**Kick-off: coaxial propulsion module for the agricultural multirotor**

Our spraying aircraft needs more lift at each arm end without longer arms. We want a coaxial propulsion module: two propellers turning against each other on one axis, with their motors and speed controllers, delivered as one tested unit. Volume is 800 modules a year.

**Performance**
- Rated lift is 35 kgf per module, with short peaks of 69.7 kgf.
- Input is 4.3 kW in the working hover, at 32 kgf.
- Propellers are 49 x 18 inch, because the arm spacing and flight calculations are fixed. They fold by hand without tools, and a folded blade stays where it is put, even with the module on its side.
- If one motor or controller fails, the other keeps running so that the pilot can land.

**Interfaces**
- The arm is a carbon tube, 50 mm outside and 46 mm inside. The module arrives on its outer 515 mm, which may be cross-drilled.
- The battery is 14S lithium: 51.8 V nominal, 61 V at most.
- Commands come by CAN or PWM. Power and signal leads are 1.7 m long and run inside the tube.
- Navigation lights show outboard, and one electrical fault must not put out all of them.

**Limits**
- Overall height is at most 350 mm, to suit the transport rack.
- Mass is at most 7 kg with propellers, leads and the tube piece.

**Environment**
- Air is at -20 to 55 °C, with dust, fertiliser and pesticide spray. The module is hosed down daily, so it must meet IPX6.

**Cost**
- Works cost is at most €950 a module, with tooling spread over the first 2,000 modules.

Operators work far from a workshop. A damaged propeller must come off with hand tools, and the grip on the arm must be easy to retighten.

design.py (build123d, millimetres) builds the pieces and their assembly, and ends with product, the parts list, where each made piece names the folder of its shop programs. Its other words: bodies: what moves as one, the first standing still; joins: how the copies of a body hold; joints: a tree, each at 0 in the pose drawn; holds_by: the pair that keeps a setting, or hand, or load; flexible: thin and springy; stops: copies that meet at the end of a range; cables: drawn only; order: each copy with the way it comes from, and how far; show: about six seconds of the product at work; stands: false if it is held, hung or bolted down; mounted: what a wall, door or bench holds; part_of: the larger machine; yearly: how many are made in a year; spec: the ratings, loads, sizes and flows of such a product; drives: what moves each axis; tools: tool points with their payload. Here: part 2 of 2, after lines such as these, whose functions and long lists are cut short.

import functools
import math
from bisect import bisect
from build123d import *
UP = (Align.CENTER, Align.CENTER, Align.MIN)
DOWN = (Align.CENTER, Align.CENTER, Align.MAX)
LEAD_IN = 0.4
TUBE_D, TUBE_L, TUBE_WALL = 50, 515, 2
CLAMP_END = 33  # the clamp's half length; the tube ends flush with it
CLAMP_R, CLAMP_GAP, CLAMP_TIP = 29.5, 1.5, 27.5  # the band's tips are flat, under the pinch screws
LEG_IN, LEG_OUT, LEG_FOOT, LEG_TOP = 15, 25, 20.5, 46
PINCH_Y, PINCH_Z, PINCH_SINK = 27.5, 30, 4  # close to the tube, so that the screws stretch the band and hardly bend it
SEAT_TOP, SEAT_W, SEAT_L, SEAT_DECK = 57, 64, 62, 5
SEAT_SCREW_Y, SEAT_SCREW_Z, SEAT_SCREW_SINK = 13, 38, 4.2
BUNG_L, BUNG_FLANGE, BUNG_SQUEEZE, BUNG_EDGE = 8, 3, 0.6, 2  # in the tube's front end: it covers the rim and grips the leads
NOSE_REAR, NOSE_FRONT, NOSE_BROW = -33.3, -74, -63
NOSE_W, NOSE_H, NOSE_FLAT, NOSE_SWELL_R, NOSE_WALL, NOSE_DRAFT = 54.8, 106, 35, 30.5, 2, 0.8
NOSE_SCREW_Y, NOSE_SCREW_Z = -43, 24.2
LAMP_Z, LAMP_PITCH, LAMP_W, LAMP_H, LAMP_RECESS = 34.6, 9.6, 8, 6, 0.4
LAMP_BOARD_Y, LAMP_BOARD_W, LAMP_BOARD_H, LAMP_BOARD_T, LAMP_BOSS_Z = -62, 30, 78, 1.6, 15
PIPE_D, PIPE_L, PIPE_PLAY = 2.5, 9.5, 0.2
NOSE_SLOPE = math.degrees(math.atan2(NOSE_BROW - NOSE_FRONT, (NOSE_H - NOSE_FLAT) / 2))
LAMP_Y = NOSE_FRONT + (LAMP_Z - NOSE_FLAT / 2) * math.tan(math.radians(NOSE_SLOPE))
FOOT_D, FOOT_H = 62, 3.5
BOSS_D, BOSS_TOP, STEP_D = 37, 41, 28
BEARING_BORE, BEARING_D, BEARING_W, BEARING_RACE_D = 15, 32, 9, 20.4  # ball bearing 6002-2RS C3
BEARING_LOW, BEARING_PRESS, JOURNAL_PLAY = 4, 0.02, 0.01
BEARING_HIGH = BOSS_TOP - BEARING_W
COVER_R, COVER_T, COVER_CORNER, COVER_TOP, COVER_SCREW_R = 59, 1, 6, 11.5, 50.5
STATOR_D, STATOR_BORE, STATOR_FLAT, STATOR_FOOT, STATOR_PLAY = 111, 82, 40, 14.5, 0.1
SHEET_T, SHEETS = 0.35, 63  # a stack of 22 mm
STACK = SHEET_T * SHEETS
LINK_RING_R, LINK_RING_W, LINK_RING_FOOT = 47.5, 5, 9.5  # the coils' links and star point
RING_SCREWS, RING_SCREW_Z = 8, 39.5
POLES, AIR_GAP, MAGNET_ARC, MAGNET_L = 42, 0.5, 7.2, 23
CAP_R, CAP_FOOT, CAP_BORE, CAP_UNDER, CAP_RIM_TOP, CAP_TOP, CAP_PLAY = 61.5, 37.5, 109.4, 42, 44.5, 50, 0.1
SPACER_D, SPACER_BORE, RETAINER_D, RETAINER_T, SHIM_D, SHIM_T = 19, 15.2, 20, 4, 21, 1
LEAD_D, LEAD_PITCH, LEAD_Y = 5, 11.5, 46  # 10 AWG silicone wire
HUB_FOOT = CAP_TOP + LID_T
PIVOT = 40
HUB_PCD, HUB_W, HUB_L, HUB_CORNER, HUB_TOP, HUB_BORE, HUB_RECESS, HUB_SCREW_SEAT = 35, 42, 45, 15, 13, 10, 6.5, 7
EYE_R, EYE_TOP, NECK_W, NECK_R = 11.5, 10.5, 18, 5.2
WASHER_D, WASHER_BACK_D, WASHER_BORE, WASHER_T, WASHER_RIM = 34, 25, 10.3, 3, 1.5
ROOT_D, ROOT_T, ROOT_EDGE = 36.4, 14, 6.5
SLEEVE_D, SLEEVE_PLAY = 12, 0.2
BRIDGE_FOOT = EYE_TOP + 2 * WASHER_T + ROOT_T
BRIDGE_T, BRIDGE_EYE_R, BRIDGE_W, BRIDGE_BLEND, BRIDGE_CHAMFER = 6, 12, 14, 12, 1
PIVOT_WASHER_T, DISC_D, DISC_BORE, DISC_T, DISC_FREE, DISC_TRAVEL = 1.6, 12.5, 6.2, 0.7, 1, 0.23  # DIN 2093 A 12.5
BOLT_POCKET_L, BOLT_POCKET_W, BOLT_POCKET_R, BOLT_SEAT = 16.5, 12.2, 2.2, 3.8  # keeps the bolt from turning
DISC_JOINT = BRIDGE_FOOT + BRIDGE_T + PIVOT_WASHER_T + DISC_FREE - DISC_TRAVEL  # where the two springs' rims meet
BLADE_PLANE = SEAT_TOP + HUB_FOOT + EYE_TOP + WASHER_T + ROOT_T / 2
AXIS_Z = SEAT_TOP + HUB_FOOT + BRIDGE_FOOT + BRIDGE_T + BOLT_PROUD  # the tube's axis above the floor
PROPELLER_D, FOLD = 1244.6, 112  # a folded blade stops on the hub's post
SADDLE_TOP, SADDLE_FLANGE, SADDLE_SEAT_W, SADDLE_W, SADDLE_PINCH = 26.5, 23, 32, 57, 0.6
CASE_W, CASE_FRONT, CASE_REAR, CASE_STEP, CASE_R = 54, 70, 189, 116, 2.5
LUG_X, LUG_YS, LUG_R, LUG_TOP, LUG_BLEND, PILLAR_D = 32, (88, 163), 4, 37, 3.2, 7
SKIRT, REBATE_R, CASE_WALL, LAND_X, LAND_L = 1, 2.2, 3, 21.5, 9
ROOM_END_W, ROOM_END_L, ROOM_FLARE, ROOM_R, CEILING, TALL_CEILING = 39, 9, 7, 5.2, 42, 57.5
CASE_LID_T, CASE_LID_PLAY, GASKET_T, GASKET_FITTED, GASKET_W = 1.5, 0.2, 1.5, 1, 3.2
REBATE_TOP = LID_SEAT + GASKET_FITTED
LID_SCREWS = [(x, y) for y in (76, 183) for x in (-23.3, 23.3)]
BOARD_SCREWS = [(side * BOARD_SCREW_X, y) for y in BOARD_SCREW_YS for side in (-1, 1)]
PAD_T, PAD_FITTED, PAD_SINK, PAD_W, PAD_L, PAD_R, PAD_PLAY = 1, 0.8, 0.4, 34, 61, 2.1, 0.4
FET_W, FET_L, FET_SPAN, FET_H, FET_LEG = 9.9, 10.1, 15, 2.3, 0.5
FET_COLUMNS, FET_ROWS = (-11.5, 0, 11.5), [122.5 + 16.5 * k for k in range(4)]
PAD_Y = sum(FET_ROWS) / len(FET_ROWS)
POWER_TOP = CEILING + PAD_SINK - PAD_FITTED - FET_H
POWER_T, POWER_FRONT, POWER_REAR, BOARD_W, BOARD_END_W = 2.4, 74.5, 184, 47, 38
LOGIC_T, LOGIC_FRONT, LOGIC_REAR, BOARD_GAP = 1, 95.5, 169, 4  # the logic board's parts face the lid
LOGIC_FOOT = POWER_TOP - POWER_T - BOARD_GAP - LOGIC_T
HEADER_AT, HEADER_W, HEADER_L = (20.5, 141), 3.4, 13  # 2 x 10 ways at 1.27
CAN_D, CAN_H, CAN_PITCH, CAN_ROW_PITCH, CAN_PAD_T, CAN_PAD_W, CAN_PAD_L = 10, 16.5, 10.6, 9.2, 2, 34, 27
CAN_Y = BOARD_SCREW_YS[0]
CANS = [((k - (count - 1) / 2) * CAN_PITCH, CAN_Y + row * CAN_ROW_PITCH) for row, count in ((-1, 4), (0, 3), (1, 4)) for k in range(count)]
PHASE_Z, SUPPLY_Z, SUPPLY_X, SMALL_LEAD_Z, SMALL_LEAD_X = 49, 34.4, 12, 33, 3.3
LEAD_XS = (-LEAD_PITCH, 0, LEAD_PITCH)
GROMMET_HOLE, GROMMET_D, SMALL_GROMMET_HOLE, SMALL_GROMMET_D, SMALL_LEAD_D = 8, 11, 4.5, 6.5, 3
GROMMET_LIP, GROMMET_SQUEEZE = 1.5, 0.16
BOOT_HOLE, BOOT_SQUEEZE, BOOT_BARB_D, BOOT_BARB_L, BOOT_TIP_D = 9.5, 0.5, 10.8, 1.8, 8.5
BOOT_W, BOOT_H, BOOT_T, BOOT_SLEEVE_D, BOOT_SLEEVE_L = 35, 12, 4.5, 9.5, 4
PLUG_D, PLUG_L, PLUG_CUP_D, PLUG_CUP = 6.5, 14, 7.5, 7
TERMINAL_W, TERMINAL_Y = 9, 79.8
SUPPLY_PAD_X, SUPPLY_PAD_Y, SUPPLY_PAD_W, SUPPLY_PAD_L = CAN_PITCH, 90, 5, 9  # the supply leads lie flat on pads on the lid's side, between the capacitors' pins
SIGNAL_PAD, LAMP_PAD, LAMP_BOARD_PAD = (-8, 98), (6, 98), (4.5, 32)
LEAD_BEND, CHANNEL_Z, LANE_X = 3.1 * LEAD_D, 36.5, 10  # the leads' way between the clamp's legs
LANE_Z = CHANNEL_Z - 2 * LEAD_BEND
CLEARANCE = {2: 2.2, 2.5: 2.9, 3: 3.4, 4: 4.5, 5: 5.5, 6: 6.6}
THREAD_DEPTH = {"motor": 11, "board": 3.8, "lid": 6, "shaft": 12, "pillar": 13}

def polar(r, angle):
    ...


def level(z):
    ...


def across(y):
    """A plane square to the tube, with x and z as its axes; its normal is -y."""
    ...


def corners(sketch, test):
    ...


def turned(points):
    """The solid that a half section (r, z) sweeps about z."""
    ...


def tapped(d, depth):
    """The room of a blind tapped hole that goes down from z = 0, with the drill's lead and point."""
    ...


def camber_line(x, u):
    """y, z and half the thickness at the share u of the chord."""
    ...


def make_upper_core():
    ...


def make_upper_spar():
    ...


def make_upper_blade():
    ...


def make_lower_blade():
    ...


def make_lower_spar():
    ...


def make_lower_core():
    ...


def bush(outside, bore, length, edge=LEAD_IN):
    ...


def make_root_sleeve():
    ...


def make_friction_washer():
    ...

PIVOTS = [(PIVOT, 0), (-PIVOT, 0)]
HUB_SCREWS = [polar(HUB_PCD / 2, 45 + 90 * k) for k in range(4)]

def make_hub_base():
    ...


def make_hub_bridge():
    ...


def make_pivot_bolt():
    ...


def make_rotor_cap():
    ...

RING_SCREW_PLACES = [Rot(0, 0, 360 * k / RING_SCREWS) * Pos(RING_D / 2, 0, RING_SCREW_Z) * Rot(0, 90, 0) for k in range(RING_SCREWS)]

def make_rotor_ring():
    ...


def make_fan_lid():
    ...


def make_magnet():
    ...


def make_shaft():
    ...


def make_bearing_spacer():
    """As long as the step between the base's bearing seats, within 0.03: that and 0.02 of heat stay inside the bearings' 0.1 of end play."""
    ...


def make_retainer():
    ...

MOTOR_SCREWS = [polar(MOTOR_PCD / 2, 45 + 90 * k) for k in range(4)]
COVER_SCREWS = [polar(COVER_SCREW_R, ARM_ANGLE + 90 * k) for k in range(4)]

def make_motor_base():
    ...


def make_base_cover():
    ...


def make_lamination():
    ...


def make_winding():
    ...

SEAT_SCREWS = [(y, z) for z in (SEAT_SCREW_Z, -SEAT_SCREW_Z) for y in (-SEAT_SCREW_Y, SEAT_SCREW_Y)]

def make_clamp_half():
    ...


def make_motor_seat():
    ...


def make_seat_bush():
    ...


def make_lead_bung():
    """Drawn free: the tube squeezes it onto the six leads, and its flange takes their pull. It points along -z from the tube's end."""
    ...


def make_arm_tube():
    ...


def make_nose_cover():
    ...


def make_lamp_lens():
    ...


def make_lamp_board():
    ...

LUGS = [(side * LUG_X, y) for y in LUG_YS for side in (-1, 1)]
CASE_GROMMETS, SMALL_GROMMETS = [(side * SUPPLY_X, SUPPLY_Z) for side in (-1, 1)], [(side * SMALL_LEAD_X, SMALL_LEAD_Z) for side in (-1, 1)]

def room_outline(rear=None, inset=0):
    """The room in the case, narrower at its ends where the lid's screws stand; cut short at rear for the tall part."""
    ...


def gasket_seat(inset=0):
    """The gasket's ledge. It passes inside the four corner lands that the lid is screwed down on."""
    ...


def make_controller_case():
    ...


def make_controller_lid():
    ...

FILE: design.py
def gasket_outline():
    plate, opening = gasket_seat(CASE_LID_PLAY), room_outline(inset=GASKET_W + CASE_LID_PLAY + SKIRT - CASE_WALL)
    with BuildSketch() as outline:
        add(plate)
        add(opening, mode=Mode.SUBTRACT)
    return outline.sketch


def make_lid_gasket():
    with BuildPart() as gasket:  # closed-cell silicone sponge, drawn free: the lid squeezes it to GASKET_FITTED
        extrude(gasket_outline(), GASKET_T)
    return gasket.part


def gap_pad(width, length, thickness):
    """Drawn free: the parts under it squeeze it by a sixth or a fifth."""
    with BuildPart() as pad:
        with BuildSketch():
            RectangleRounded(width, length, PAD_R)
        extrude(amount=thickness)
    return pad.part


def make_thermal_pad():
    return gap_pad(PAD_W, PAD_L, PAD_T)


def make_capacitor_pad():
    return gap_pad(CAN_PAD_W, CAN_PAD_L, CAN_PAD_T)


def make_phase_boot():
    """Drawn free: the wall's holes squeeze its noses. It points along -z from the case's front face."""
    nose, rear, tip = (BOOT_HOLE + BOOT_SQUEEZE) / 2, BOOT_T + BOOT_SLEEVE_L, -CASE_WALL - BOOT_BARB_L
    with BuildPart() as boot:
        with BuildSketch():
            SlotOverall(BOOT_W, BOOT_H)
        extrude(amount=BOOT_T)
        fillet(boot.edges().group_by(Axis.Z)[-1], 0.8)
        with Locations(*[(x, 0) for x in LEAD_XS]):
            add(turned([(0, tip), (BOOT_TIP_D / 2, tip), (BOOT_BARB_D / 2, -CASE_WALL - 0.4), (BOOT_BARB_D / 2, -CASE_WALL), (nose, -CASE_WALL), (nose, BOOT_T),
                        (BOOT_SLEEVE_D / 2, PLUG_CUP + 0.5), (BOOT_SLEEVE_D / 2 - 1, rear), (0, rear)]))
            add(make_phase_plug(), mode=Mode.SUBTRACT)
            Cylinder(LEAD_D / 2, rear, align=UP, mode=Mode.SUBTRACT)
    return boot.part


def board_outline(side):
    with BuildSketch() as outline:
        Polygon(*side, *[(-x, y) for x, y in side[::-1]], align=None)
        fillet(outline.vertices(), 3)
        with Locations(*BOARD_SCREWS):
            Circle(2.7 / 2, mode=Mode.SUBTRACT)
    return outline.sketch


def power_board_outline():
    end, wide, flare = BOARD_END_W / 2, BOARD_W / 2, ROOM_END_L + CASE_WALL
    return board_outline([(end, POWER_FRONT), (end, CASE_FRONT + flare), (wide, CASE_FRONT + flare + ROOM_FLARE + 1),
                          (wide, CASE_REAR - flare - ROOM_FLARE - 1), (end, CASE_REAR - flare), (end, POWER_REAR)])


def logic_board_outline():
    return board_outline([(BOARD_W / 2, LOGIC_FRONT), (BOARD_W / 2, LOGIC_REAR)])


def make_power_board():
    with BuildPart() as board:
        extrude(power_board_outline(), POWER_T)
    return board.part


def make_logic_board():
    with BuildPart() as board:
        extrude(logic_board_outline(), LOGIC_T)
    return board.part


SADDLE_FRONT, SADDLE_REAR = LUG_YS[0] - LUG_R, LUG_YS[1] + LUG_R


def saddle_section():
    foot = math.sqrt((TUBE_D / 2) ** 2 - (SADDLE_SEAT_W / 2) ** 2)
    with BuildSketch() as section:
        Polygon((0, foot), (SADDLE_SEAT_W / 2 + 2, foot), (SADDLE_SEAT_W / 2 + 2 + SADDLE_FLANGE - foot, SADDLE_FLANGE), (LUG_X + LUG_R + 0.5, SADDLE_FLANGE),
                (LUG_X + LUG_R + 0.5, SADDLE_TOP), (0, SADDLE_TOP), align=None)
        mirror(about=Plane.YZ)
        Circle(TUBE_D / 2, mode=Mode.SUBTRACT)
    return section.sketch


def saddle_outline():
    with BuildSketch() as outline:
        with Locations((0, sum(LUG_YS) / 2)):
            Rectangle(SADDLE_W, SADDLE_REAR - SADDLE_FRONT)
        with Locations(*[(0, y) for y in LUG_YS]):
            SlotCenterToCenter(2 * LUG_X, 2 * LUG_R)
        fillet(corners(outline, lambda x, y: abs(abs(x) - SADDLE_W / 2) < 0.01 and LUG_YS[0] < y < LUG_YS[1]), LUG_BLEND)
    return outline.sketch


def make_saddle():
    with BuildPart() as saddle:
        extrude(across(SADDLE_REAR) * saddle_section(), SADDLE_REAR - SADDLE_FRONT, dir=(0, -1, 0))
        extrude(saddle_outline(), SADDLE_TOP, mode=Mode.INTERSECT)
        with Locations(level(SADDLE_TOP)), Locations(*LUGS):
            Hole(CLEARANCE[4] / 2)
    return saddle.part


PILLAR_L = 2 * SADDLE_FLANGE - SADDLE_PINCH  # a little short, so that the saddles squeeze the tube


def make_pillar():
    with BuildPart() as pillar:
        Cylinder(PILLAR_D / 2, PILLAR_L)
        chamfer(pillar.edges().filter_by(GeomType.CIRCLE), 0.3)
        with Locations(Pos(0, 0, PILLAR_L / 2), Pos(0, 0, -PILLAR_L / 2) * Rot(180, 0, 0)):
            add(tapped(4, THREAD_DEPTH["pillar"]), mode=Mode.SUBTRACT)
    return pillar.part


# ======== Bought parts
KEY = {2: 1.3, 2.5: 1.5, 3: 2, 4: 2.5, 6: 4}  # hexagon keys of button and countersunk heads


def screw(d, length, head, key, socket):
    """head: its half section from the axis outward and back to the shank."""
    with BuildPart() as part:
        add(turned([(0, -length), (0.38 * d, -length), (d / 2, 0.12 * d - length), *head[::-1]]))
        with BuildSketch(level(head[0][1])):
            RegularPolygon(key / 2, 6, major_radius=False)
        extrude(amount=-socket, mode=Mode.SUBTRACT)
    return part.part


def make_cap_screw(d, length):
    r, key = {2.5: (2.25, 2), 4: (3.5, 3), 5: (4.25, 4)}[d]
    return screw(d, length, [(0, d), (0.9 * r, d), (r, 0.9 * d), (r, 0), (d / 2, 0)], key, 0.55 * d)


def make_button_screw(d, length):
    r, h = {2.5: (2.35, 1.4), 3: (2.85, 1.65), 4: (3.8, 2.2), 6: (5.25, 3.3)}[d]
    return screw(d, length, [(0, h), (0.42 * r, h), (0.72 * r, 0.72 * h), (0.91 * r, 0.4 * h), (r, 0.15 * h), (r, 0), (d / 2, 0)], KEY[d], 0.6 * h)


def make_sunk_screw(d, length):
    return screw(d, length, [(0, 0), (1.12 * d, 0), (d / 2, -0.62 * d)], KEY[d], 0.44 * d)


def make_disc_spring():
    """Drawn free, with its rim on z = 0."""
    with BuildPart() as disc:
        with BuildSketch(Plane.XZ) as section:
            Polygon((DISC_D / 2, 0), (DISC_D / 2, DISC_T), (DISC_BORE / 2, DISC_FREE), (DISC_BORE / 2, DISC_FREE - DISC_T), align=None)
            fillet(section.vertices(), 0.12 * DISC_T)
        revolve(axis=Axis.Z)
    return disc.part


def make_tapping_screw():
    with BuildPart() as part:
        add(turned([(0, -6.5), (0.2, -6.5), (1.1, -4.74), (1.1, 0), (2.1, 0), (2.1, 1.06), (1.4, 1.83), (0, 1.83)]))
        with Locations(*[Pos(0, 0, 1.83) * Rot(0, 0, a) for a in (0, 90)]):
            Box(2, 0.5, 1, align=DOWN, mode=Mode.SUBTRACT)
    return part.part


def make_lock_nut():
    with BuildPart() as nut:
        with BuildSketch():
            RegularPolygon(5, 6, major_radius=False)
        extrude(amount=7)
        add(turned([(3, 0), (5, 0), (5.8, 0.62), (5.8, 4.58), (5, 5.2), (4.7, 5.2), (4.7, 6.3), (4, 7), (3, 7)]), mode=Mode.INTERSECT)
    return nut.part


def make_bearing_inner():
    return bush(BEARING_RACE_D, BEARING_BORE, BEARING_W, 0.3)


def make_bearing_outer():
    seal, ring, r = BEARING_RACE_D / 2 + 0.1, 13.6, BEARING_D / 2
    return turned([(seal, 0.3), (ring, 0.3), (ring, 0), (r - 0.3, 0), (r, 0.3), (r, BEARING_W - 0.3), (r - 0.3, BEARING_W), (ring, BEARING_W), (ring, BEARING_W - 0.3), (seal, BEARING_W - 0.3)])


def make_grommet(hole, flange, bore, panel):
    """Drawn free: the hole squeezes its neck onto the lead, and the panel spreads its flanges."""
    lip = GROMMET_LIP * (0.5 - GROMMET_SQUEEZE)
    with BuildPart() as grommet:
        with Locations((0, 0, lip), (0, 0, -panel - lip)):
            Cylinder(flange / 2, GROMMET_LIP)
        fillet(grommet.edges().filter_by(GeomType.CIRCLE), 0.6)
        Cylinder((bore + (hole - bore) / (1 - GROMMET_SQUEEZE)) / 2, panel, align=DOWN)
        Cylinder(bore / 2, 4 * panel + 4, mode=Mode.SUBTRACT)
    return grommet.part


def make_phase_plug():
    return turned([(0, PLUG_CUP), (PLUG_CUP_D / 2, PLUG_CUP), (PLUG_CUP_D / 2, 0), (PLUG_D / 2, 0), (PLUG_D / 2, 1 - PLUG_L), (PLUG_D / 2 - 1, -PLUG_L), (0, -PLUG_L)])


def make_phase_terminal():
    with BuildPart() as terminal:
        Box(TERMINAL_W, TERMINAL_W, PHASE_Z - POWER_TOP + TERMINAL_W / 2, align=UP)
        with Locations(across(-TERMINAL_W / 2)), Locations((0, PHASE_Z - POWER_TOP)):
            CounterSinkHole(PLUG_D / 2, PLUG_D / 2 + LEAD_IN, counter_sink_angle=90)
    return terminal.part


def make_mosfet():
    with BuildPart() as fet:
        Box(FET_W, FET_L, FET_H, align=UP)
        Box(FET_W - 1, FET_SPAN, FET_LEG, align=UP)
    return fet.part


def make_bus_capacitor():
    with BuildPart() as can:
        Cylinder(CAN_D / 2, CAN_H, align=UP)
        fillet(can.edges().filter_by(GeomType.CIRCLE), 0.5)
    return can.part


def make_block(width, length, height):
    with BuildPart() as block:
        Box(width, length, height, align=UP)
    return block.part


def make_light_pipe():
    with BuildPart() as pipe:
        Cylinder(PIPE_D / 2, PIPE_L, align=DOWN)
        chamfer(pipe.edges().filter_by(GeomType.CIRCLE), 0.2)
    return pipe.part


# ======== Places. The lower half is the upper one turned over about the tube.
MOUNT = Pos(0, 0, AXIS_Z)
HALVES = [MOUNT, MOUNT * Rot(0, 180, 0)]
MOTORS = [half * Pos(0, 0, SEAT_TOP) for half in HALVES]
HUBS = [motor * Pos(0, 0, HUB_FOOT) for motor in MOTORS]
HINGES = [hub * Pos(x, y) for hub in HUBS for x, y in PIVOTS]
UPPER_BLADES = [MOUNT * Rot(0, 0, a) * Pos(PIVOT, 0, BLADE_PLANE) for a in (0, 180)]
LOWER_BLADES = [MOUNT * Rot(0, 0, a) * Pos(PIVOT, 0, -BLADE_PLANE) for a in (180, 0)]
OVER, OUTWARD, FORWARD = Rot(180, 0, 0), Rot(0, 90, 0), Rot(90, 0, 0)
NOSE_SCREW_X = NOSE_W / 2 - (NOSE_REAR - NOSE_SCREW_Y) * math.tan(math.radians(NOSE_DRAFT)) + 0.03

if __name__ == "__main__":
    upper_blade, lower_blade, upper_core, lower_core = make_upper_blade(), make_lower_blade(), make_upper_core(), make_lower_core()
    upper_spar, lower_spar, disc = make_upper_spar(), make_lower_spar(), make_disc_spring()
    sleeve, friction_washer, hub_base, bridge, bolt = make_root_sleeve(), make_friction_washer(), make_hub_base(), make_hub_bridge(), make_pivot_bolt()
    cap, ring, fan_lid, magnet, shaft = make_rotor_cap(), make_rotor_ring(), make_fan_lid(), make_magnet(), make_shaft()
    base, cover, lamination, winding = make_motor_base(), make_base_cover(), make_lamination(), make_winding()
    spacer, retainer, inner, outer = make_bearing_spacer(), make_retainer(), make_bearing_inner(), make_bearing_outer()
    clamp, seat, lens, saddle, pillar = make_clamp_half(), make_motor_seat(), make_lamp_lens(), make_saddle(), make_pillar()
    case, case_lid, gasket, pad = make_controller_case(), make_controller_lid(), make_lid_gasket(), make_thermal_pad()
    power_board, logic_board, seat_bush, can, can_pad = make_power_board(), make_logic_board(), make_seat_bush(), make_bus_capacitor(), make_capacitor_pad()
    boot, plug, terminal = make_phase_boot(), make_phase_plug(), make_phase_terminal()
    fet, header, board_spacer = make_mosfet(), make_block(HEADER_W, HEADER_L, BOARD_GAP), bush(5, 2.7, BOARD_GAP, 0)
    shim, washer, nut, tapping = bush(SHIM_D, BEARING_BORE + 0.1, SHIM_T, 0), bush(18, 6.4, PIVOT_WASHER_T, 0), make_lock_nut(), make_tapping_screw()
    motor_grommet = make_grommet(GROMMET_HOLE, GROMMET_D, LEAD_D, COVER_T)
    case_grommet = make_grommet(GROMMET_HOLE, GROMMET_D, LEAD_D, CASE_WALL)
    small_grommet = make_grommet(SMALL_GROMMET_HOLE, SMALL_GROMMET_D, SMALL_LEAD_D, CASE_WALL)
    m2_sunk = make_sunk_screw(2, 5)
    m25_cover, m25_lid, m25_board = make_button_screw(2.5, 5), make_button_screw(2.5, 6), make_button_screw(2.5, 10)
    m3_button, m4_button, m6_button = make_button_screw(3, 8), make_button_screw(4, 6), make_button_screw(6, 12)
    m4x16, m4x25, m4x45, m5x12, m5x14 = make_cap_screw(4, 16), make_cap_screw(4, 25), make_cap_screw(4, 45), make_cap_screw(5, 12), make_cap_screw(5, 14)
    assembly = Compound(children=[
        MOUNT * make_arm_tube(),  # Arm tube-1
        *[h * clamp for h in HALVES],  # Clamp half
        *[h * Pos(LEG_OUT - PINCH_SINK, y, PINCH_Z) * OUTWARD * m4x45 for h in HALVES for y in (-PINCH_Y, PINCH_Y)],  # Pinch screw
        *[h * Pos(CLAMP_R, 0, 0) * OUTWARD * m4_button for h in HALVES],  # Anti-twist screw
        *[h * seat for h in HALVES],  # Motor seat
        *[h * Pos(LEG_OUT, y, z) * OUTWARD * seat_bush for h in HALVES for y, z in SEAT_SCREWS[2:]],  # Seat bush
        *[h * Pos(SEAT_W / 2 - SEAT_SCREW_SINK, y, z) * OUTWARD * m5x12 for h in HALVES for y, z in SEAT_SCREWS],  # Seat screw
        MOUNT * Pos(0, -CLAMP_END, 0) * FORWARD * make_lead_bung(),  # Lead bung-1
        MOUNT * make_nose_cover(),  # Nose cover-1
        *[h * Pos(NOSE_SCREW_X, NOSE_SCREW_Y, z) * OUTWARD * m3_button for h in HALVES for z in (NOSE_SCREW_Z, -NOSE_SCREW_Z)],  # Nose screw
        *[h * Pos(0, LAMP_Y + NOSE_WALL / 2 / math.cos(math.radians(NOSE_SLOPE)), LAMP_Z) * Rot(90 - NOSE_SLOPE, 0, 0) * Pos(0, 0, -NOSE_WALL / 2) * lens for h in HALVES],  # Lamp lens
        MOUNT * Pos(0, NOSE_FRONT, 0) * FORWARD * make_light_pipe(),  # Light pipe-1
        MOUNT * Pos(0, LAMP_BOARD_Y + LAMP_BOARD_T, 0) * FORWARD * make_lamp_board(),  # Lamp board-1
        *[h * Pos(0, LAMP_BOARD_Y + LAMP_BOARD_T, LAMP_BOSS_Z) * Rot(-90, 0, 0) * tapping for h in HALVES],  # Lamp screw
        *[m * base for m in MOTORS],  # Motor base
        *[m * Pos(x, y, -SEAT_DECK) * OVER * m5x14 for m in MOTORS for x, y in MOTOR_SCREWS],  # Motor screw
        *[m * cover for m in MOTORS],  # Base cover
        *[m * Pos(x, y, FOOT_H - COVER_T) * OVER * m25_cover for m in MOTORS for x, y in COVER_SCREWS],  # Cover screw
        *[m * Pos(x, LEAD_Y, FOOT_H) * motor_grommet for m in MOTORS for x in LEAD_XS],  # Motor grommet
        *[m * Pos(0, 0, STATOR_FOOT + k * SHEET_T) * lamination for m in MOTORS for k in range(SHEETS)],  # Lamination
        *[m * winding for m in MOTORS],  # Winding
        *[m * Pos(0, 0, z) * outer for m in MOTORS for z in (BEARING_HIGH, BEARING_LOW)],  # Bearing outer ring
        *[m * Pos(0, 0, z) * inner for m in MOTORS for z in (BEARING_HIGH, BEARING_LOW)],  # Bearing inner ring
        *[m * Pos(0, 0, BEARING_LOW + BEARING_W) * spacer for m in MOTORS],  # Bearing spacer
        *[m * Pos(0, 0, BOSS_TOP) * shim for m in MOTORS],  # Shim
        *[m * shaft for m in MOTORS],  # Shaft
        *[m * Pos(0, 0, BEARING_LOW - RETAINER_T) * retainer for m in MOTORS],  # Retainer
        *[m * Pos(0, 0, BEARING_LOW - RETAINER_T) * OVER * m6_button for m in MOTORS],  # Retainer screw
        *[m * cap for m in MOTORS],  # Rotor cap
        *[m * ring for m in MOTORS],  # Rotor ring
        *[m * place * m2_sunk for m in MOTORS for place in RING_SCREW_PLACES],  # Ring screw
        *[m * Rot(0, 0, 360 * k / POLES) * magnet for m in MOTORS for k in range(POLES)],  # Magnet
        *[m * Pos(0, 0, CAP_TOP) * fan_lid for m in MOTORS],  # Fan lid
        *[h * hub_base for h in HUBS],  # Hub base
        *[h * Pos(x, y, HUB_SCREW_SEAT) * m4x16 for h in HUBS for x, y in HUB_SCREWS],  # Hub screw
        *[h * Pos(0, 0, BRIDGE_FOOT) * bridge for h in HUBS],  # Hub bridge
        *[h * Pos(0, 0, BOLT_SEAT) * bolt for h in HINGES],  # Pivot bolt
        *[h * place * friction_washer for h in HINGES for place in (Pos(0, 0, EYE_TOP + WASHER_T) * OVER, Pos(0, 0, BRIDGE_FOOT - WASHER_T))],  # Friction washer
        *[h * Pos(0, 0, BRIDGE_FOOT + BRIDGE_T) * washer for h in HINGES],  # Pivot washer
        *[h * Pos(0, 0, DISC_JOINT) * way * disc for h in HINGES for way in (OVER, Rot())],  # Disc spring
        *[h * Pos(0, 0, DISC_JOINT + DISC_FREE - DISC_TRAVEL) * nut for h in HINGES],  # Pivot nut
        *[b * upper_blade for b in UPPER_BLADES],  # Upper blade
        *[b * upper_spar for b in UPPER_BLADES],  # Upper blade spar
        *[b * upper_core for b in UPPER_BLADES],  # Upper blade core
        *[b * lower_blade for b in LOWER_BLADES],  # Lower blade
        *[b * lower_spar for b in LOWER_BLADES],  # Lower blade spar
        *[b * lower_core for b in LOWER_BLADES],  # Lower blade core
        *[b * Pos(0, 0, SLEEVE_PLAY - ROOT_T / 2) * sleeve for b in UPPER_BLADES + LOWER_BLADES],  # Root sleeve
        *[h * saddle for h in HALVES],  # Saddle
        *[MOUNT * Pos(x, y, SADDLE_PINCH / 2) * pillar for x, y in LUGS],  # Pillar
        *[h * case for h in HALVES],  # Controller case
        *[h * Pos(x, y, LUG_TOP) * m4x25 for h in HALVES for x, y in LUGS],  # Controller screw
        *[h * Pos(0, 0, SADDLE_TOP) * case_lid for h in HALVES],  # Controller lid
        *[h * Pos(0, 0, REBATE_TOP - (GASKET_T + GASKET_FITTED) / 2) * gasket for h in HALVES],  # Lid gasket
        *[h * Pos(x, y, SADDLE_TOP) * OVER * m25_lid for h in HALVES for x, y in LID_SCREWS],  # Lid screw
        *[h * Pos(0, PAD_Y, CEILING + PAD_SINK - PAD_T) * pad for h in HALVES],  # Thermal pad
        *[h * Pos(0, CAN_Y, TALL_CEILING - CAN_PAD_T) * can_pad for h in HALVES],  # Capacitor pad
        *[h * Pos(0, 0, POWER_TOP - POWER_T) * power_board for h in HALVES],  # Power board
        *[h * Pos(x, y, POWER_TOP) * fet for h in HALVES for x in FET_COLUMNS for y in FET_ROWS],  # MOSFET
        *[h * Pos(x, y, POWER_TOP) * can for h in HALVES for x, y in CANS],  # Bus capacitor
        *[h * Pos(x, TERMINAL_Y, POWER_TOP) * terminal for h in HALVES for x in LEAD_XS],  # Phase terminal
        *[h * Pos(*HEADER_AT, LOGIC_FOOT + LOGIC_T) * header for h in HALVES],  # Board header
        *[h * Pos(x, y, LOGIC_FOOT + LOGIC_T) * board_spacer for h in HALVES for x, y in BOARD_SCREWS],  # Board spacer
        *[h * Pos(0, 0, LOGIC_FOOT + LOGIC_T) * Rot(0, 180, 0) * logic_board for h in HALVES],  # Logic board
        *[h * Pos(x, y, LOGIC_FOOT) * OVER * m25_board for h in HALVES for x, y in BOARD_SCREWS],  # Board screw
        *[h * Pos(x, CASE_FRONT, z) * FORWARD * case_grommet for h in HALVES for x, z in CASE_GROMMETS],  # Case grommet
        *[h * Pos(x, CASE_FRONT, z) * FORWARD * small_grommet for h in HALVES for x, z in SMALL_GROMMETS],  # Small grommet
        *[h * Pos(0, CASE_FRONT, PHASE_Z) * FORWARD * boot for h in HALVES],  # Phase boot
        *[h * Pos(x, CASE_FRONT, PHASE_Z) * FORWARD * plug for h in HALVES for x in LEAD_XS],  # Phase plug
    ])


# ======== The product
def copies(name, count, part=0):
    """The names of one share of a piece's copies: part 0 is the upper half's, part 1 the lower's."""
    return [f"{name}-{part * count + k + 1}" for k in range(count)]


def made(name, material, finish):
    return {name: {"folder": name.lower().replace(" ", "_"), "material": material, "finish": finish}}


def put(names, way, travel=60):
    return {"put": [names] if isinstance(names, str) else names, "from": list(way), "travel": travel}


SIDES = [("upper", 0, 1), ("lower", 1, -1)]  # name, share of the copies, which way it faces
BLADE_NAMES = ["Upper blade-1", "Upper blade-2", "Lower blade-1", "Lower blade-2"]
SPAR_NAMES, CORE_NAMES = [[name.replace("-", f" {layer}-") for name in BLADE_NAMES] for layer in ("spar", "core")]
FOLDS = ["upper right blade", "upper left blade", "lower left blade", "lower right blade"]
ROTOR_PIECES = {"Shaft": 1, "Bearing inner ring": 2, "Bearing spacer": 1, "Shim": 1, "Retainer": 1, "Retainer screw": 1, "Rotor cap": 1, "Rotor ring": 1,
                "Ring screw": RING_SCREWS, "Magnet": POLES, "Fan lid": 1, "Hub base": 1, "Hub screw": 4, "Hub bridge": 1,
                "Pivot bolt": 2, "Friction washer": 4, "Pivot washer": 2, "Disc spring": 4, "Pivot nut": 2}
THREAD_LOCKED = {"Retainer screw": (1, "Shaft"), "Hub screw": (4, "Rotor cap"), "Ring screw": (RING_SCREWS, "Rotor cap"),
                 "Motor screw": (4, "Motor base"), "Cover screw": (4, "Motor base"), "Seat screw": (4, "Clamp half"), "Anti-twist screw": (1, "Clamp half"),
                 "Nose screw": (2, "Clamp half"), "Lid screw": (4, "Controller case"), "Board screw": (len(BOARD_SCREWS), "Controller case")}


def power_parts(part):
    return copies("MOSFET", 12, part) + copies("Bus capacitor", len(CANS), part) + copies("Phase terminal", 3, part)

def joins(part):
    def one(name):
        return f"{name}-{part + 1}"
    stack = copies("Lamination", SHEETS, part)  # bonded sheet to sheet, glued on the base, and varnished with the winding
    return [*[[sheet, above, "glue"] for sheet, above in zip(stack, stack[1:])],
            *[[sheet, other, "glue"] for sheet in stack for other in (one("Motor base"), one("Winding"))],
            *[[screw_name, one(holder), "glue"] for piece, (count, holder) in THREAD_LOCKED.items() for screw_name in copies(piece, count, part)],
            *[[screw_name, pillar_name, "glue"] for screw_name, pillar_name in zip(copies("Controller screw", 4, part), [f"Pillar-{(k ^ part) + 1}" for k in range(4)])],
            *[[screw_name, f"Clamp half-{2 - part}", "glue"] for screw_name in copies("Pinch screw", 2, part)],
            *[[ring, one("Motor base"), "press"] for ring in copies("Bearing outer ring", 2, part)],
            [one("Shaft"), one("Rotor cap"), "press"], [one("Rotor ring"), one("Rotor cap"), "glue"], [one("Fan lid"), one("Rotor cap"), "glue"],
            *[[magnet, one("Rotor ring"), "glue"] for magnet in copies("Magnet", POLES, part)],
            *[[grommet, one("Base cover"), "snap"] for grommet in copies("Motor grommet", 3, part)],
            *[[seal, one("Controller case"), "snap"] for seal in copies("Case grommet", 2, part) + copies("Small grommet", 2, part) + [one("Phase boot")]],
            *[[chip, one("Power board"), "solder"] for chip in power_parts(part) + [one("Board header")]],
            [one("Capacitor pad"), one("Controller case"), "glue"],  # by its self-adhesive face
            *[[one("Phase boot"), pin, "overmould"] for pin in copies("Phase plug", 3, part)],
            # 1.5 N m on the pinch screws, 1.9 kN each, gives 115 MPa in the band and 23 kN on the tube, which holds 115 N m by friction.
            [one("Clamp half"), "Arm tube-1", "clamp"], [one("Saddle"), "Arm tube-1", "clamp"], [one("Lamp lens"), "Nose cover-1", "glue"]]


def motor_steps(name, part, way):
    def one(piece):
        return f"{piece}-{part + 1}"
    up, down = (0, 0, way), (0, 0, -way)
    bearings = list(zip(copies("Bearing outer ring", 2, part), copies("Bearing inner ring", 2, part)))
    radial = [polar(1, 360 * k / RING_SCREWS) for k in range(RING_SCREWS)]
    return [{"group": f"{name} base cover", "steps": [{"put": [one("Base cover")]}, put(copies("Motor grommet", 3, part), down, 10)]},
            # The finished bell is balanced in two planes to BELL_UNBALANCE, with epoxy putty between the magnets at the comb and on the ring's land below them.
            {"group": f"{name} bell", "steps": [
                {"put": [one("Rotor cap")]}, put(one("Shaft"), up), put(one("Rotor ring"), down, 20),
                *[put(screw_name, (way * x, y, 0), 10) for screw_name, (x, y) in zip(copies("Ring screw", RING_SCREWS, part), radial)],
                put(copies("Magnet", POLES, part), down, 40), put(one("Fan lid"), up, 20), put(one("Shim"), down, 50)]},
            {"group": f"{name} motor", "steps": [
                {"put": [one("Motor base")]}, *[put(sheet, up, 30) for sheet in copies("Lamination", SHEETS, part)], {"put": [one("Winding")], "in_place": "wound"},
                put(list(bearings[0]), up, 20), put(one("Bearing spacer"), down, 40), put(list(bearings[1]), down, 25),
                put(f"@{name} base cover", down, 20), put(copies("Cover screw", 4, part), down, 15),
                put(f"@{name} bell", up), put(one("Retainer"), down, 15), put(one("Retainer screw"), down, 25),
                put(one("Motor seat"), down, 15), put(copies("Motor screw", 4, part), down, 50)]}]


def controller_steps(name, part, way):
    def one(piece):
        return f"{piece}-{part + 1}"
    up, down = (0, 0, way), (0, 0, -way)
    return [{"group": f"{name} power stage", "steps": [{"put": [one("Power board")]}, put(power_parts(part), up, 20), put(one("Board header"), down, 10)]},
            # Its pins are soldered to three leads before the boot is moulded; the leads' other ends are joined to the winding.
            {"group": f"{name} phase plug", "steps": [{"put": [one("Phase boot")]}, put(copies("Phase plug", 3, part), (0, 1, 0), 25)]},
            # With the boards screwed in, the supply, signal and lamp leads come straight through their grommets and are soldered from the open side.
            {"group": f"{name} controller", "steps": [
                {"put": [one("Controller case")]}, put(copies("Case grommet", 2, part), (0, -1, 0), 10), *[put(seal, (0, -1, 0), 10) for seal in copies("Small grommet", 2, part)],
                put([one("Thermal pad"), one("Capacitor pad")], down, 40), put(f"@{name} power stage", down, 40), put(copies("Board spacer", len(BOARD_SCREWS), part), down, 20),
                put(one("Logic board"), down, 20), put(copies("Board screw", len(BOARD_SCREWS), part), down, 25), put(one("Lid gasket"), down, 10), put(one("Controller lid"), down, 10),
                put(copies("Lid screw", 4, part), down, 15), put(one("Saddle"), down, 15)]}]


def plug_in(name, way):
    """The controller is set on the tube and slid forward onto the motor's plug, so the short phase leads needn't give."""
    return [put(f"@{name} phase plug", (0, 1, 0), 30), {"put": [f"@{name} controller"], "path": [[0, PLUG_L + 2, 0], [0, 0, way * 80]]}]


def propeller_steps(name, part, way):
    up, down = (0, 0, way), (0, 0, -way)
    washers, discs, blades = copies("Friction washer", 4, part), copies("Disc spring", 4, part), (2 * part, 2 * part + 1)
    # Each finished blade is hung by its sleeve's bore and weighed for its moment. Blades are paired, and the lighter is lacquered until the two are within PAIR_MOMENT.
    return [*[{"group": FOLDS[k], "steps": [{"put": [CORE_NAMES[k]]}, {"put": [SPAR_NAMES[k]], "in_place": "wound"}, put(BLADE_NAMES[k], up, 30), put(f"Root sleeve-{k + 1}", up, 20)]}
              for k in blades],
            {"group": f"{name} propeller", "steps": [
                {"put": copies("Hub base", 1, part)}, put(copies("Pivot bolt", 2, part), down), put(washers[::2], up, 45),
                *[put(f"@{FOLDS[k]}", up, 45) for k in blades], put(washers[1::2], up, 30), put(copies("Hub bridge", 1, part), up, 25),
                put(copies("Pivot washer", 2, part), up, 15), put(discs[::2], up, 15), put(discs[1::2], up, 15), put(copies("Pivot nut", 2, part), up, 15)]}]


def lead(way, d, finish, *points):
    """A cable of the upper half (way 1) or the lower, through (x, y, z, direction) in the mount's coordinates."""
    return {"d": d, "finish": finish, "through": [["frame", [way * x, y, AXIS_Z + way * z], [way * dx, dy, way * dz]] for x, y, z, (dx, dy, dz) in points]}


def harness(way):
    out, back, logic_z = (0, -1, 0), (0, 1, 0), LOGIC_FOOT - SMALL_LEAD_D / 2
    inside, outside, turn, tube_end = CASE_FRONT + CASE_WALL + 2, CASE_FRONT - 2, -CLAMP_END - BUNG_FLANGE - 1, TUBE_L - CLAMP_END - 1

    def over_the_clamp(x, z, lane):
        return [(x, inside, z, out), (x, outside, z, out), (lane, CLAMP_END + 5, CHANNEL_Z, out), (lane, turn, CHANNEL_Z, out)]

    def down_the_tube(lane):
        return [(lane, turn - LEAD_BEND, CHANNEL_Z - LEAD_BEND, (0, 0, -1)), (lane, turn, LANE_Z, back), (lane, tube_end, LANE_Z, back)]
    phases = [lead(way, LEAD_D, "black rubber", (x, CASE_FRONT - PLUG_CUP, PHASE_Z, out), (x, LEAD_Y + LEAD_BEND, PHASE_Z, out),
                   (x, LEAD_Y, PHASE_Z + LEAD_BEND, (0, 0, 1)), (x, LEAD_Y, SEAT_TOP + LINK_RING_FOOT, (0, 0, 1))) for x in LEAD_XS]
    supply = [lead(way, LEAD_D, finish, (side * SUPPLY_PAD_X, SUPPLY_PAD_Y, SUPPLY_Z, out), *over_the_clamp(side * SUPPLY_X, SUPPLY_Z, side * LANE_X), *down_the_tube(side * LANE_X))
              for finish, side in (("red rubber", -1), ("black rubber", 1))]
    signal = lead(way, SMALL_LEAD_D, "grey plastic", (-SMALL_LEAD_X, SIGNAL_PAD[1], logic_z, out), *over_the_clamp(-SMALL_LEAD_X, SMALL_LEAD_Z, 0), *down_the_tube(0))
    lamp = lead(way, SMALL_LEAD_D, "black plastic", (*LAMP_PAD, logic_z, out), *over_the_clamp(SMALL_LEAD_X, SMALL_LEAD_Z, LAMP_BOARD_PAD[0]),
                (LAMP_BOARD_PAD[0], LAMP_BOARD_Y + LAMP_BOARD_T + 4.5, LAMP_BOARD_PAD[1], out))
    return [*phases, *supply, signal, lamp]


ANODISED, BLACK, STAINLESS, AL, AL_SHEET = "black anodised", "blackened steel", "stainless steel", "aluminium 6061-T6", "aluminium 5052-H32"
RUBBER = {"material": "silicone", "finish": "black rubber", "grams": 0.5, "flexible": True}
RATED_KG, PEAK_THRUST, BLADE_PULL, BLADE_CENTRE = 35, 69.7 * 9.81, 6800, 220

product = {
    "name": "Coaxial drone propulsion module, 14S, 49 inch",
    "yearly": 800,
    "part_of": "agricultural multirotor",
    "stands": False,
    "mounted": ["Arm tube-1"],
    "pieces": {
        # The spar carries the blade: at 3,000 rpm and full thrust, 6.8 kN and 45 N m at the root, it bears 250 MPa of its 1,000 or more.
        **made("Upper blade", "bakelite", "#3a3b3e plastic"), **made("Lower blade", "bakelite", "#3a3b3e plastic"),
        **{f"{hand} blade spar": {"bought": "unidirectional carbon-epoxy prepreg tape, T700, 0.15 thick, wound round the eye and along the core", "material": "carbon fibre",
                                  "finish": "#2a2a2c plastic", "grams": 86} for hand in ("Upper", "Lower")},
        **made("Upper blade core", "foam", "white foam"), **made("Lower blade core", "foam", "white foam"),
        **made("Root sleeve", "phosphor bronze", "bronze"), **made("Friction washer", "acetal (POM)", "black plastic"),
        **made("Hub base", "aluminium 7075-T6", ANODISED), **made("Hub bridge", "aluminium 7075-T6", ANODISED), **made("Pivot bolt", "stainless steel 420", STAINLESS),
        **made("Rotor cap", AL, ANODISED), **made("Fan lid", AL_SHEET, ANODISED), **made("Rotor ring", "mild steel S235", "chrome"),
        **made("Shaft", "stainless steel 420", STAINLESS), **made("Bearing spacer", "stainless steel 303", STAINLESS), **made("Retainer", "stainless steel 303", STAINLESS),
        **made("Motor base", AL, ANODISED), **made("Base cover", AL_SHEET, ANODISED), **made("Lamination", "electrical steel M270-35A", "steel"),
        **made("Clamp half", AL, ANODISED), **made("Motor seat", AL, ANODISED),
        **made("Seat bush", "aluminium 7075-T6", ANODISED), **made("Lead bung", "rubber EPDM", "black rubber"), **made("Phase boot", "silicone", "black rubber"),
        **made("Nose cover", "ASA", "#232427 plastic"), **made("Lamp lens", "PC", "white plastic"), **made("Lamp board", "FR4", "white plastic"),
        **made("Controller case", AL, ANODISED), **made("Controller lid", AL_SHEET, ANODISED), **made("Saddle", AL, ANODISED), **made("Pillar", AL, ANODISED),
        **made("Lid gasket", "foam", "black foam"),
        **made("Thermal pad", "silicone", "grey rubber"), **made("Capacitor pad", "silicone", "grey rubber"),  # ceramic-filled and insulating, 6 W/m K
        **made("Power board", "FR4", "green plastic"), **made("Logic board", "FR4", "green plastic"),
        "Arm tube": {"bought": "roll-wrapped carbon fibre tube 50 x 46 x 515, cross-drilled 4.1", "material": "carbon fibre", "finish": "#2a2a2c plastic", "grams": 240},
        "Winding": {"bought": "enamelled copper wire, class 200, as a three-phase motor winding of 36 coils, 77 rpm/V, on slot liners, varnished", "material": "copper", "finish": "copper", "grams": 250},
        "Magnet": {"bought": "neodymium arc magnet N45SH 23 x 7 x 2.2, nickel plated", "material": "neodymium", "finish": "nickel", "grams": 2.7},
        "Bearing outer ring": {"bought": "BEARING 6002 2RS C3"}, "Bearing inner ring": {"bought": "BEARING 6002 2RS C3"},
        "Shim": {"bought": "shim ring 15 x 21 x 1, steel, DIN 988", "material": "steel", "finish": "steel", "grams": 1.3},
        "MOSFET": {"bought": "MOSFET IPTC015N10NM5, 100 V 354 A, TOLT, top-side cooled", "material": "epoxy", "finish": "black plastic", "grams": 0.8},
        "Bus capacitor": {"bought": "hybrid polymer capacitor 100 uF 80 V, 100 V surge, 5 A ripple, 10 x 16.5", "material": "aluminium", "finish": "aluminium", "grams": 1.8},
        "Board header": {"bought": "board-to-board header and socket, 2 x 10, 1.27 mm, 4 mm stacked", "material": "PA6", "finish": "black plastic", "grams": 0.6},
        "Board spacer": {"bought": "spacer sleeve 5 x 2.7 x 4, brass", "material": "brass", "finish": "brass", "grams": 0.5},
        "Phase terminal": {"bought": "right-angle board socket for a 6.5 mm bullet, 200 A, gold plated", "material": "brass", "finish": "brass", "grams": 7},
        "Phase plug": {"bought": "bullet plug 6.5 mm, 200 A, gold plated", "material": "brass", "finish": "brass", "grams": 4},
        "Disc spring": {"bought": "disc spring DIN 2093 A, 12.5 x 6.2 x 0.7, 660 N, stainless", "material": "stainless spring steel 301", "finish": STAINLESS, "grams": 0.51, "flexible": True},
        "Light pipe": {"bought": "light pipe rod 2.5 x 9.5", "material": "PC", "finish": "white plastic", "grams": 0.1},
        "Motor grommet": {"bought": "silicone grommet for an 8 mm hole and a 5 mm lead, 1 mm panel", **RUBBER},
        "Case grommet": {"bought": "sealing silicone grommet for an 8 mm hole and a 5 mm lead, 3 mm panel", **RUBBER},
        "Small grommet": {"bought": "sealing silicone grommet for a 4.5 mm hole and a 3 mm lead, 3 mm panel", **RUBBER},
        "Pivot washer": {"bought": "wide washer 18 x 6.4 x 1.6, stainless, ISO 7093-1", "material": "steel", "finish": STAINLESS, "grams": 2.8}, "Pivot nut": {"bought": "ISO7040 M6", "finish": STAINLESS},
        "Pinch screw": {"bought": "ISO4762 M4x45", "finish": BLACK}, "Anti-twist screw": {"bought": "ISO7380 M4x6", "finish": BLACK},
        "Seat screw": {"bought": "ISO4762 M5x12", "finish": STAINLESS}, "Motor screw": {"bought": "ISO4762 M5x14", "finish": STAINLESS},
        "Nose screw": {"bought": "ISO7380 M3x8", "finish": STAINLESS}, "Lamp screw": {"bought": "TAPPING 2.2x6.5", "finish": STAINLESS},
        "Cover screw": {"bought": "ISO7380 M2.5x5", "finish": STAINLESS}, "Retainer screw": {"bought": "ISO7380 M6x12", "finish": STAINLESS},
        "Ring screw": {"bought": "ISO10642 M2x5", "finish": BLACK}, "Hub screw": {"bought": "ISO4762 M4x16", "finish": STAINLESS},
        "Controller screw": {"bought": "ISO4762 M4x25", "finish": STAINLESS},
        "Lid screw": {"bought": "ISO7380 M2.5x6", "finish": STAINLESS}, "Board screw": {"bought": "ISO7380 M2.5x10", "finish": STAINLESS},
    },
    "bodies": {
        "frame": ["Arm tube-1"],
        **{f"{name} rotor": [c for piece, count in ROTOR_PIECES.items() for c in copies(piece, count, part)] for name, part, _ in SIDES},
        **{fold: [BLADE_NAMES[k], SPAR_NAMES[k], CORE_NAMES[k], f"Root sleeve-{k + 1}"] for k, fold in enumerate(FOLDS)},
    },
    "joins": [*joins(0), *joins(1), ["Light pipe-1", "Nose cover-1", "glue"], ["Lead bung-1", "Arm tube-1", "press"],
              *[[blade, spar, "overmould"] for blade, spar in zip(BLADE_NAMES, SPAR_NAMES)],  # skin, spar and core are cured as one
              *[[core, spar, "glue"] for core, spar in zip(CORE_NAMES, SPAR_NAMES)],
              *[[f"Root sleeve-{k + 1}", layer, "glue"] for k in range(4) for layer in (BLADE_NAMES[k], SPAR_NAMES[k])]],
    "joints": [
        *[{"name": f"{name} rotor", "type": "hinge", "on": "frame", "moves": f"{name} rotor", "at": [0, 0, AXIS_Z + way * (SEAT_TOP + STATOR_FOOT + STACK / 2)], "axis": [0, 0, way]}
          for name, _, way in SIDES],
        *[{"name": f"{fold} fold", "type": "hinge", "on": f"{fold.split()[0]} rotor", "moves": fold, "at": list(place.position), "axis": [0, 0, 1], "range": [-FOLD, FOLD],
           "holds_by": [f"Friction washer-{2 * k + 2}", BLADE_NAMES[k]]} for k, (fold, place) in enumerate(zip(FOLDS, UPPER_BLADES + LOWER_BLADES))],
    ],
    # A blade meets the hub's post within a degree of this; two blades folded the same way meet each other first.
    "stops": [{"joint": f"{fold} fold", "at": end, "between": [f"Hub base-{k // 2 + 1}", BLADE_NAMES[k]]} for k, fold in enumerate(FOLDS) for end in (-FOLD, FOLD)],
    # Direct drive at 0.124 N m/A: 10 N m at 80 A, 21 N m at 170 A. The pair lifts 32 kgf at 2,000 rpm, and 70 kgf at just under 3,000.
    "drives": [{"joint": f"{name} rotor", "by": [f"Winding-{part + 1}", f"Rotor ring-{part + 1}"], "rated": 10, "peak": 21, "speed": 3000 * 6, "brake": False} for name, part, _ in SIDES],
    "tools": [{"on": "Arm tube-1", "at": [0, 0, AXIS_Z], "payload_kg": RATED_KG}],
    # Rails of each controller:
    #   VBAT, 44 to 61 V from the aircraft's 12-14S battery, 43 A at rated thrust and 200 A in short peaks: red and black 10 AWG leads to the power board.
    #   +12V, 0.5 A, from the LM5164 behind a 1 A fuse on the logic board: gate drivers, and this controller's own lamp by a two-core lead and plug.
    #     The lamp's feed has 33 ohms and a resettable fuse, so a short there draws 0.36 A until it trips. The two lamps share no copper.
    #   +5V, 0.25 A, from a second step-down converter on +12V: 0.15 A for the isolated CAN transceiver, and the 3.3 V regulator.
    #   +3V3, 0.1 A, from that regulator: processor and current amplifiers.
    # Each motor hangs on its own twelve-MOSFET bridge by three 10 AWG leads and one three-pole 200 A plug. It has no encoder and no brake: three shunts and
    # the bus divider give the rotor's angle, and a thermistor by the bridge limits the current. The five-core lead brings PWM and its return to an optocoupler,
    # and CAN high, low and ground to the transceiver's isolated side; none of them meets the power return.
    # There is no stop button on the module: loss of signal turns the gates off, and the aircraft's battery plug and protection isolate it.
    "cables": [*harness(1), *harness(-1)],
    "order": [
        *[step for side in SIDES for steps in (motor_steps, controller_steps, propeller_steps) for step in steps(*side)],
        {"group": "nose", "steps": [{"put": ["Nose cover-1"]}, *[put(f"Lamp lens-{part + 1}", (0, *polar(1, -way * NOSE_SLOPE)), 40) for _, part, way in SIDES],
                                    put("Light pipe-1", (0, -1, 0), 15), put("Lamp board-1", (0, 1, 0), 40), put(copies("Lamp screw", 2), (0, 1, 0), 40)]},
        {"put": ["Arm tube-1"]},
        *[put(f"Clamp half-{part + 1}", (way, 0, 0), 40) for _, part, way in SIDES],
        *[put(copies("Pinch screw", 2, part) + copies("Anti-twist screw", 1, part), (way, 0, 0)) for _, part, way in SIDES],
        *[put(f"@{name} motor", (0, 0, way), 40) for name, _, way in SIDES],
        *[put(copies("Seat bush", 2, part), (way, 0, 0), 15) for _, part, way in SIDES],
        *[put(copies("Seat screw", 4, part), (way, 0, 0), 25) for _, part, way in SIDES],
        *plug_in("upper", 1), put(copies("Pillar", 4), (0, 0, -1)), put(copies("Controller screw", 4), (0, 0, 1)),
        *plug_in("lower", -1), put(copies("Controller screw", 4, 1), (0, 0, -1)),
        put("Lead bung-1", (0, -1, 0), 30),
        put("@nose", (0, -1, 0), 40),
        *[put(copies("Nose screw", 2, part), (way, 0, 0), 20) for _, part, way in SIDES],
        *[step for name, part, way in SIDES for step in (put(f"@{name} propeller", (0, 0, way), 40), put(copies("Hub screw", 4, part), (0, 0, way)))],
    ],
    "show": [{"move": dict(zip([f"{fold} fold" for fold in FOLDS], (85, -85, -85, 85))), "seconds": 1.2},
             {"move": {f"{fold} fold": 0 for fold in FOLDS}, "seconds": 1.2},
             {"light": True, "seconds": 0.3},
             {"move": {"upper rotor": 1440, "lower rotor": 1440}, "seconds": 4, "steady": True}],
    "spec": {
        "grams": 5190 + 240,
        "size": [PROPELLER_D, None, 2 * AXIS_Z], "volts": 51.8, "watts": 4300, "ip": 6,  # IPX6: the controllers are sealed; the vented motors and the lamp board are open to spray, and varnished
        "loads": [*[{"on": f"Hub base-{part + 1}", "newtons": PEAK_THRUST / 2, "way": [0, 0, 1]} for _, part, _ in SIDES],
                  *[{"joint": f"{name} rotor", "newton_metres": 21} for name, _, _ in SIDES],
                  # Each blade at 3,000 rpm: its pull, which the other blade's cancels at the hub, and its quarter of the thrust at three quarters of the radius.
                  *[{"on": spar, "newtons": newtons, "way": way, "at": list((place * Pos(x, *camber_line(x, 0.35)[:2])).position)} for spar, place in zip(SPAR_NAMES, UPPER_BLADES + LOWER_BLADES)
                    for newtons, way, x in ((BLADE_PULL, list(place.x_axis.direction), BLADE_CENTRE), (PEAK_THRUST / 4, [0, 0, 1], 0.375 * PROPELLER_D - PIVOT))]],
    },
}
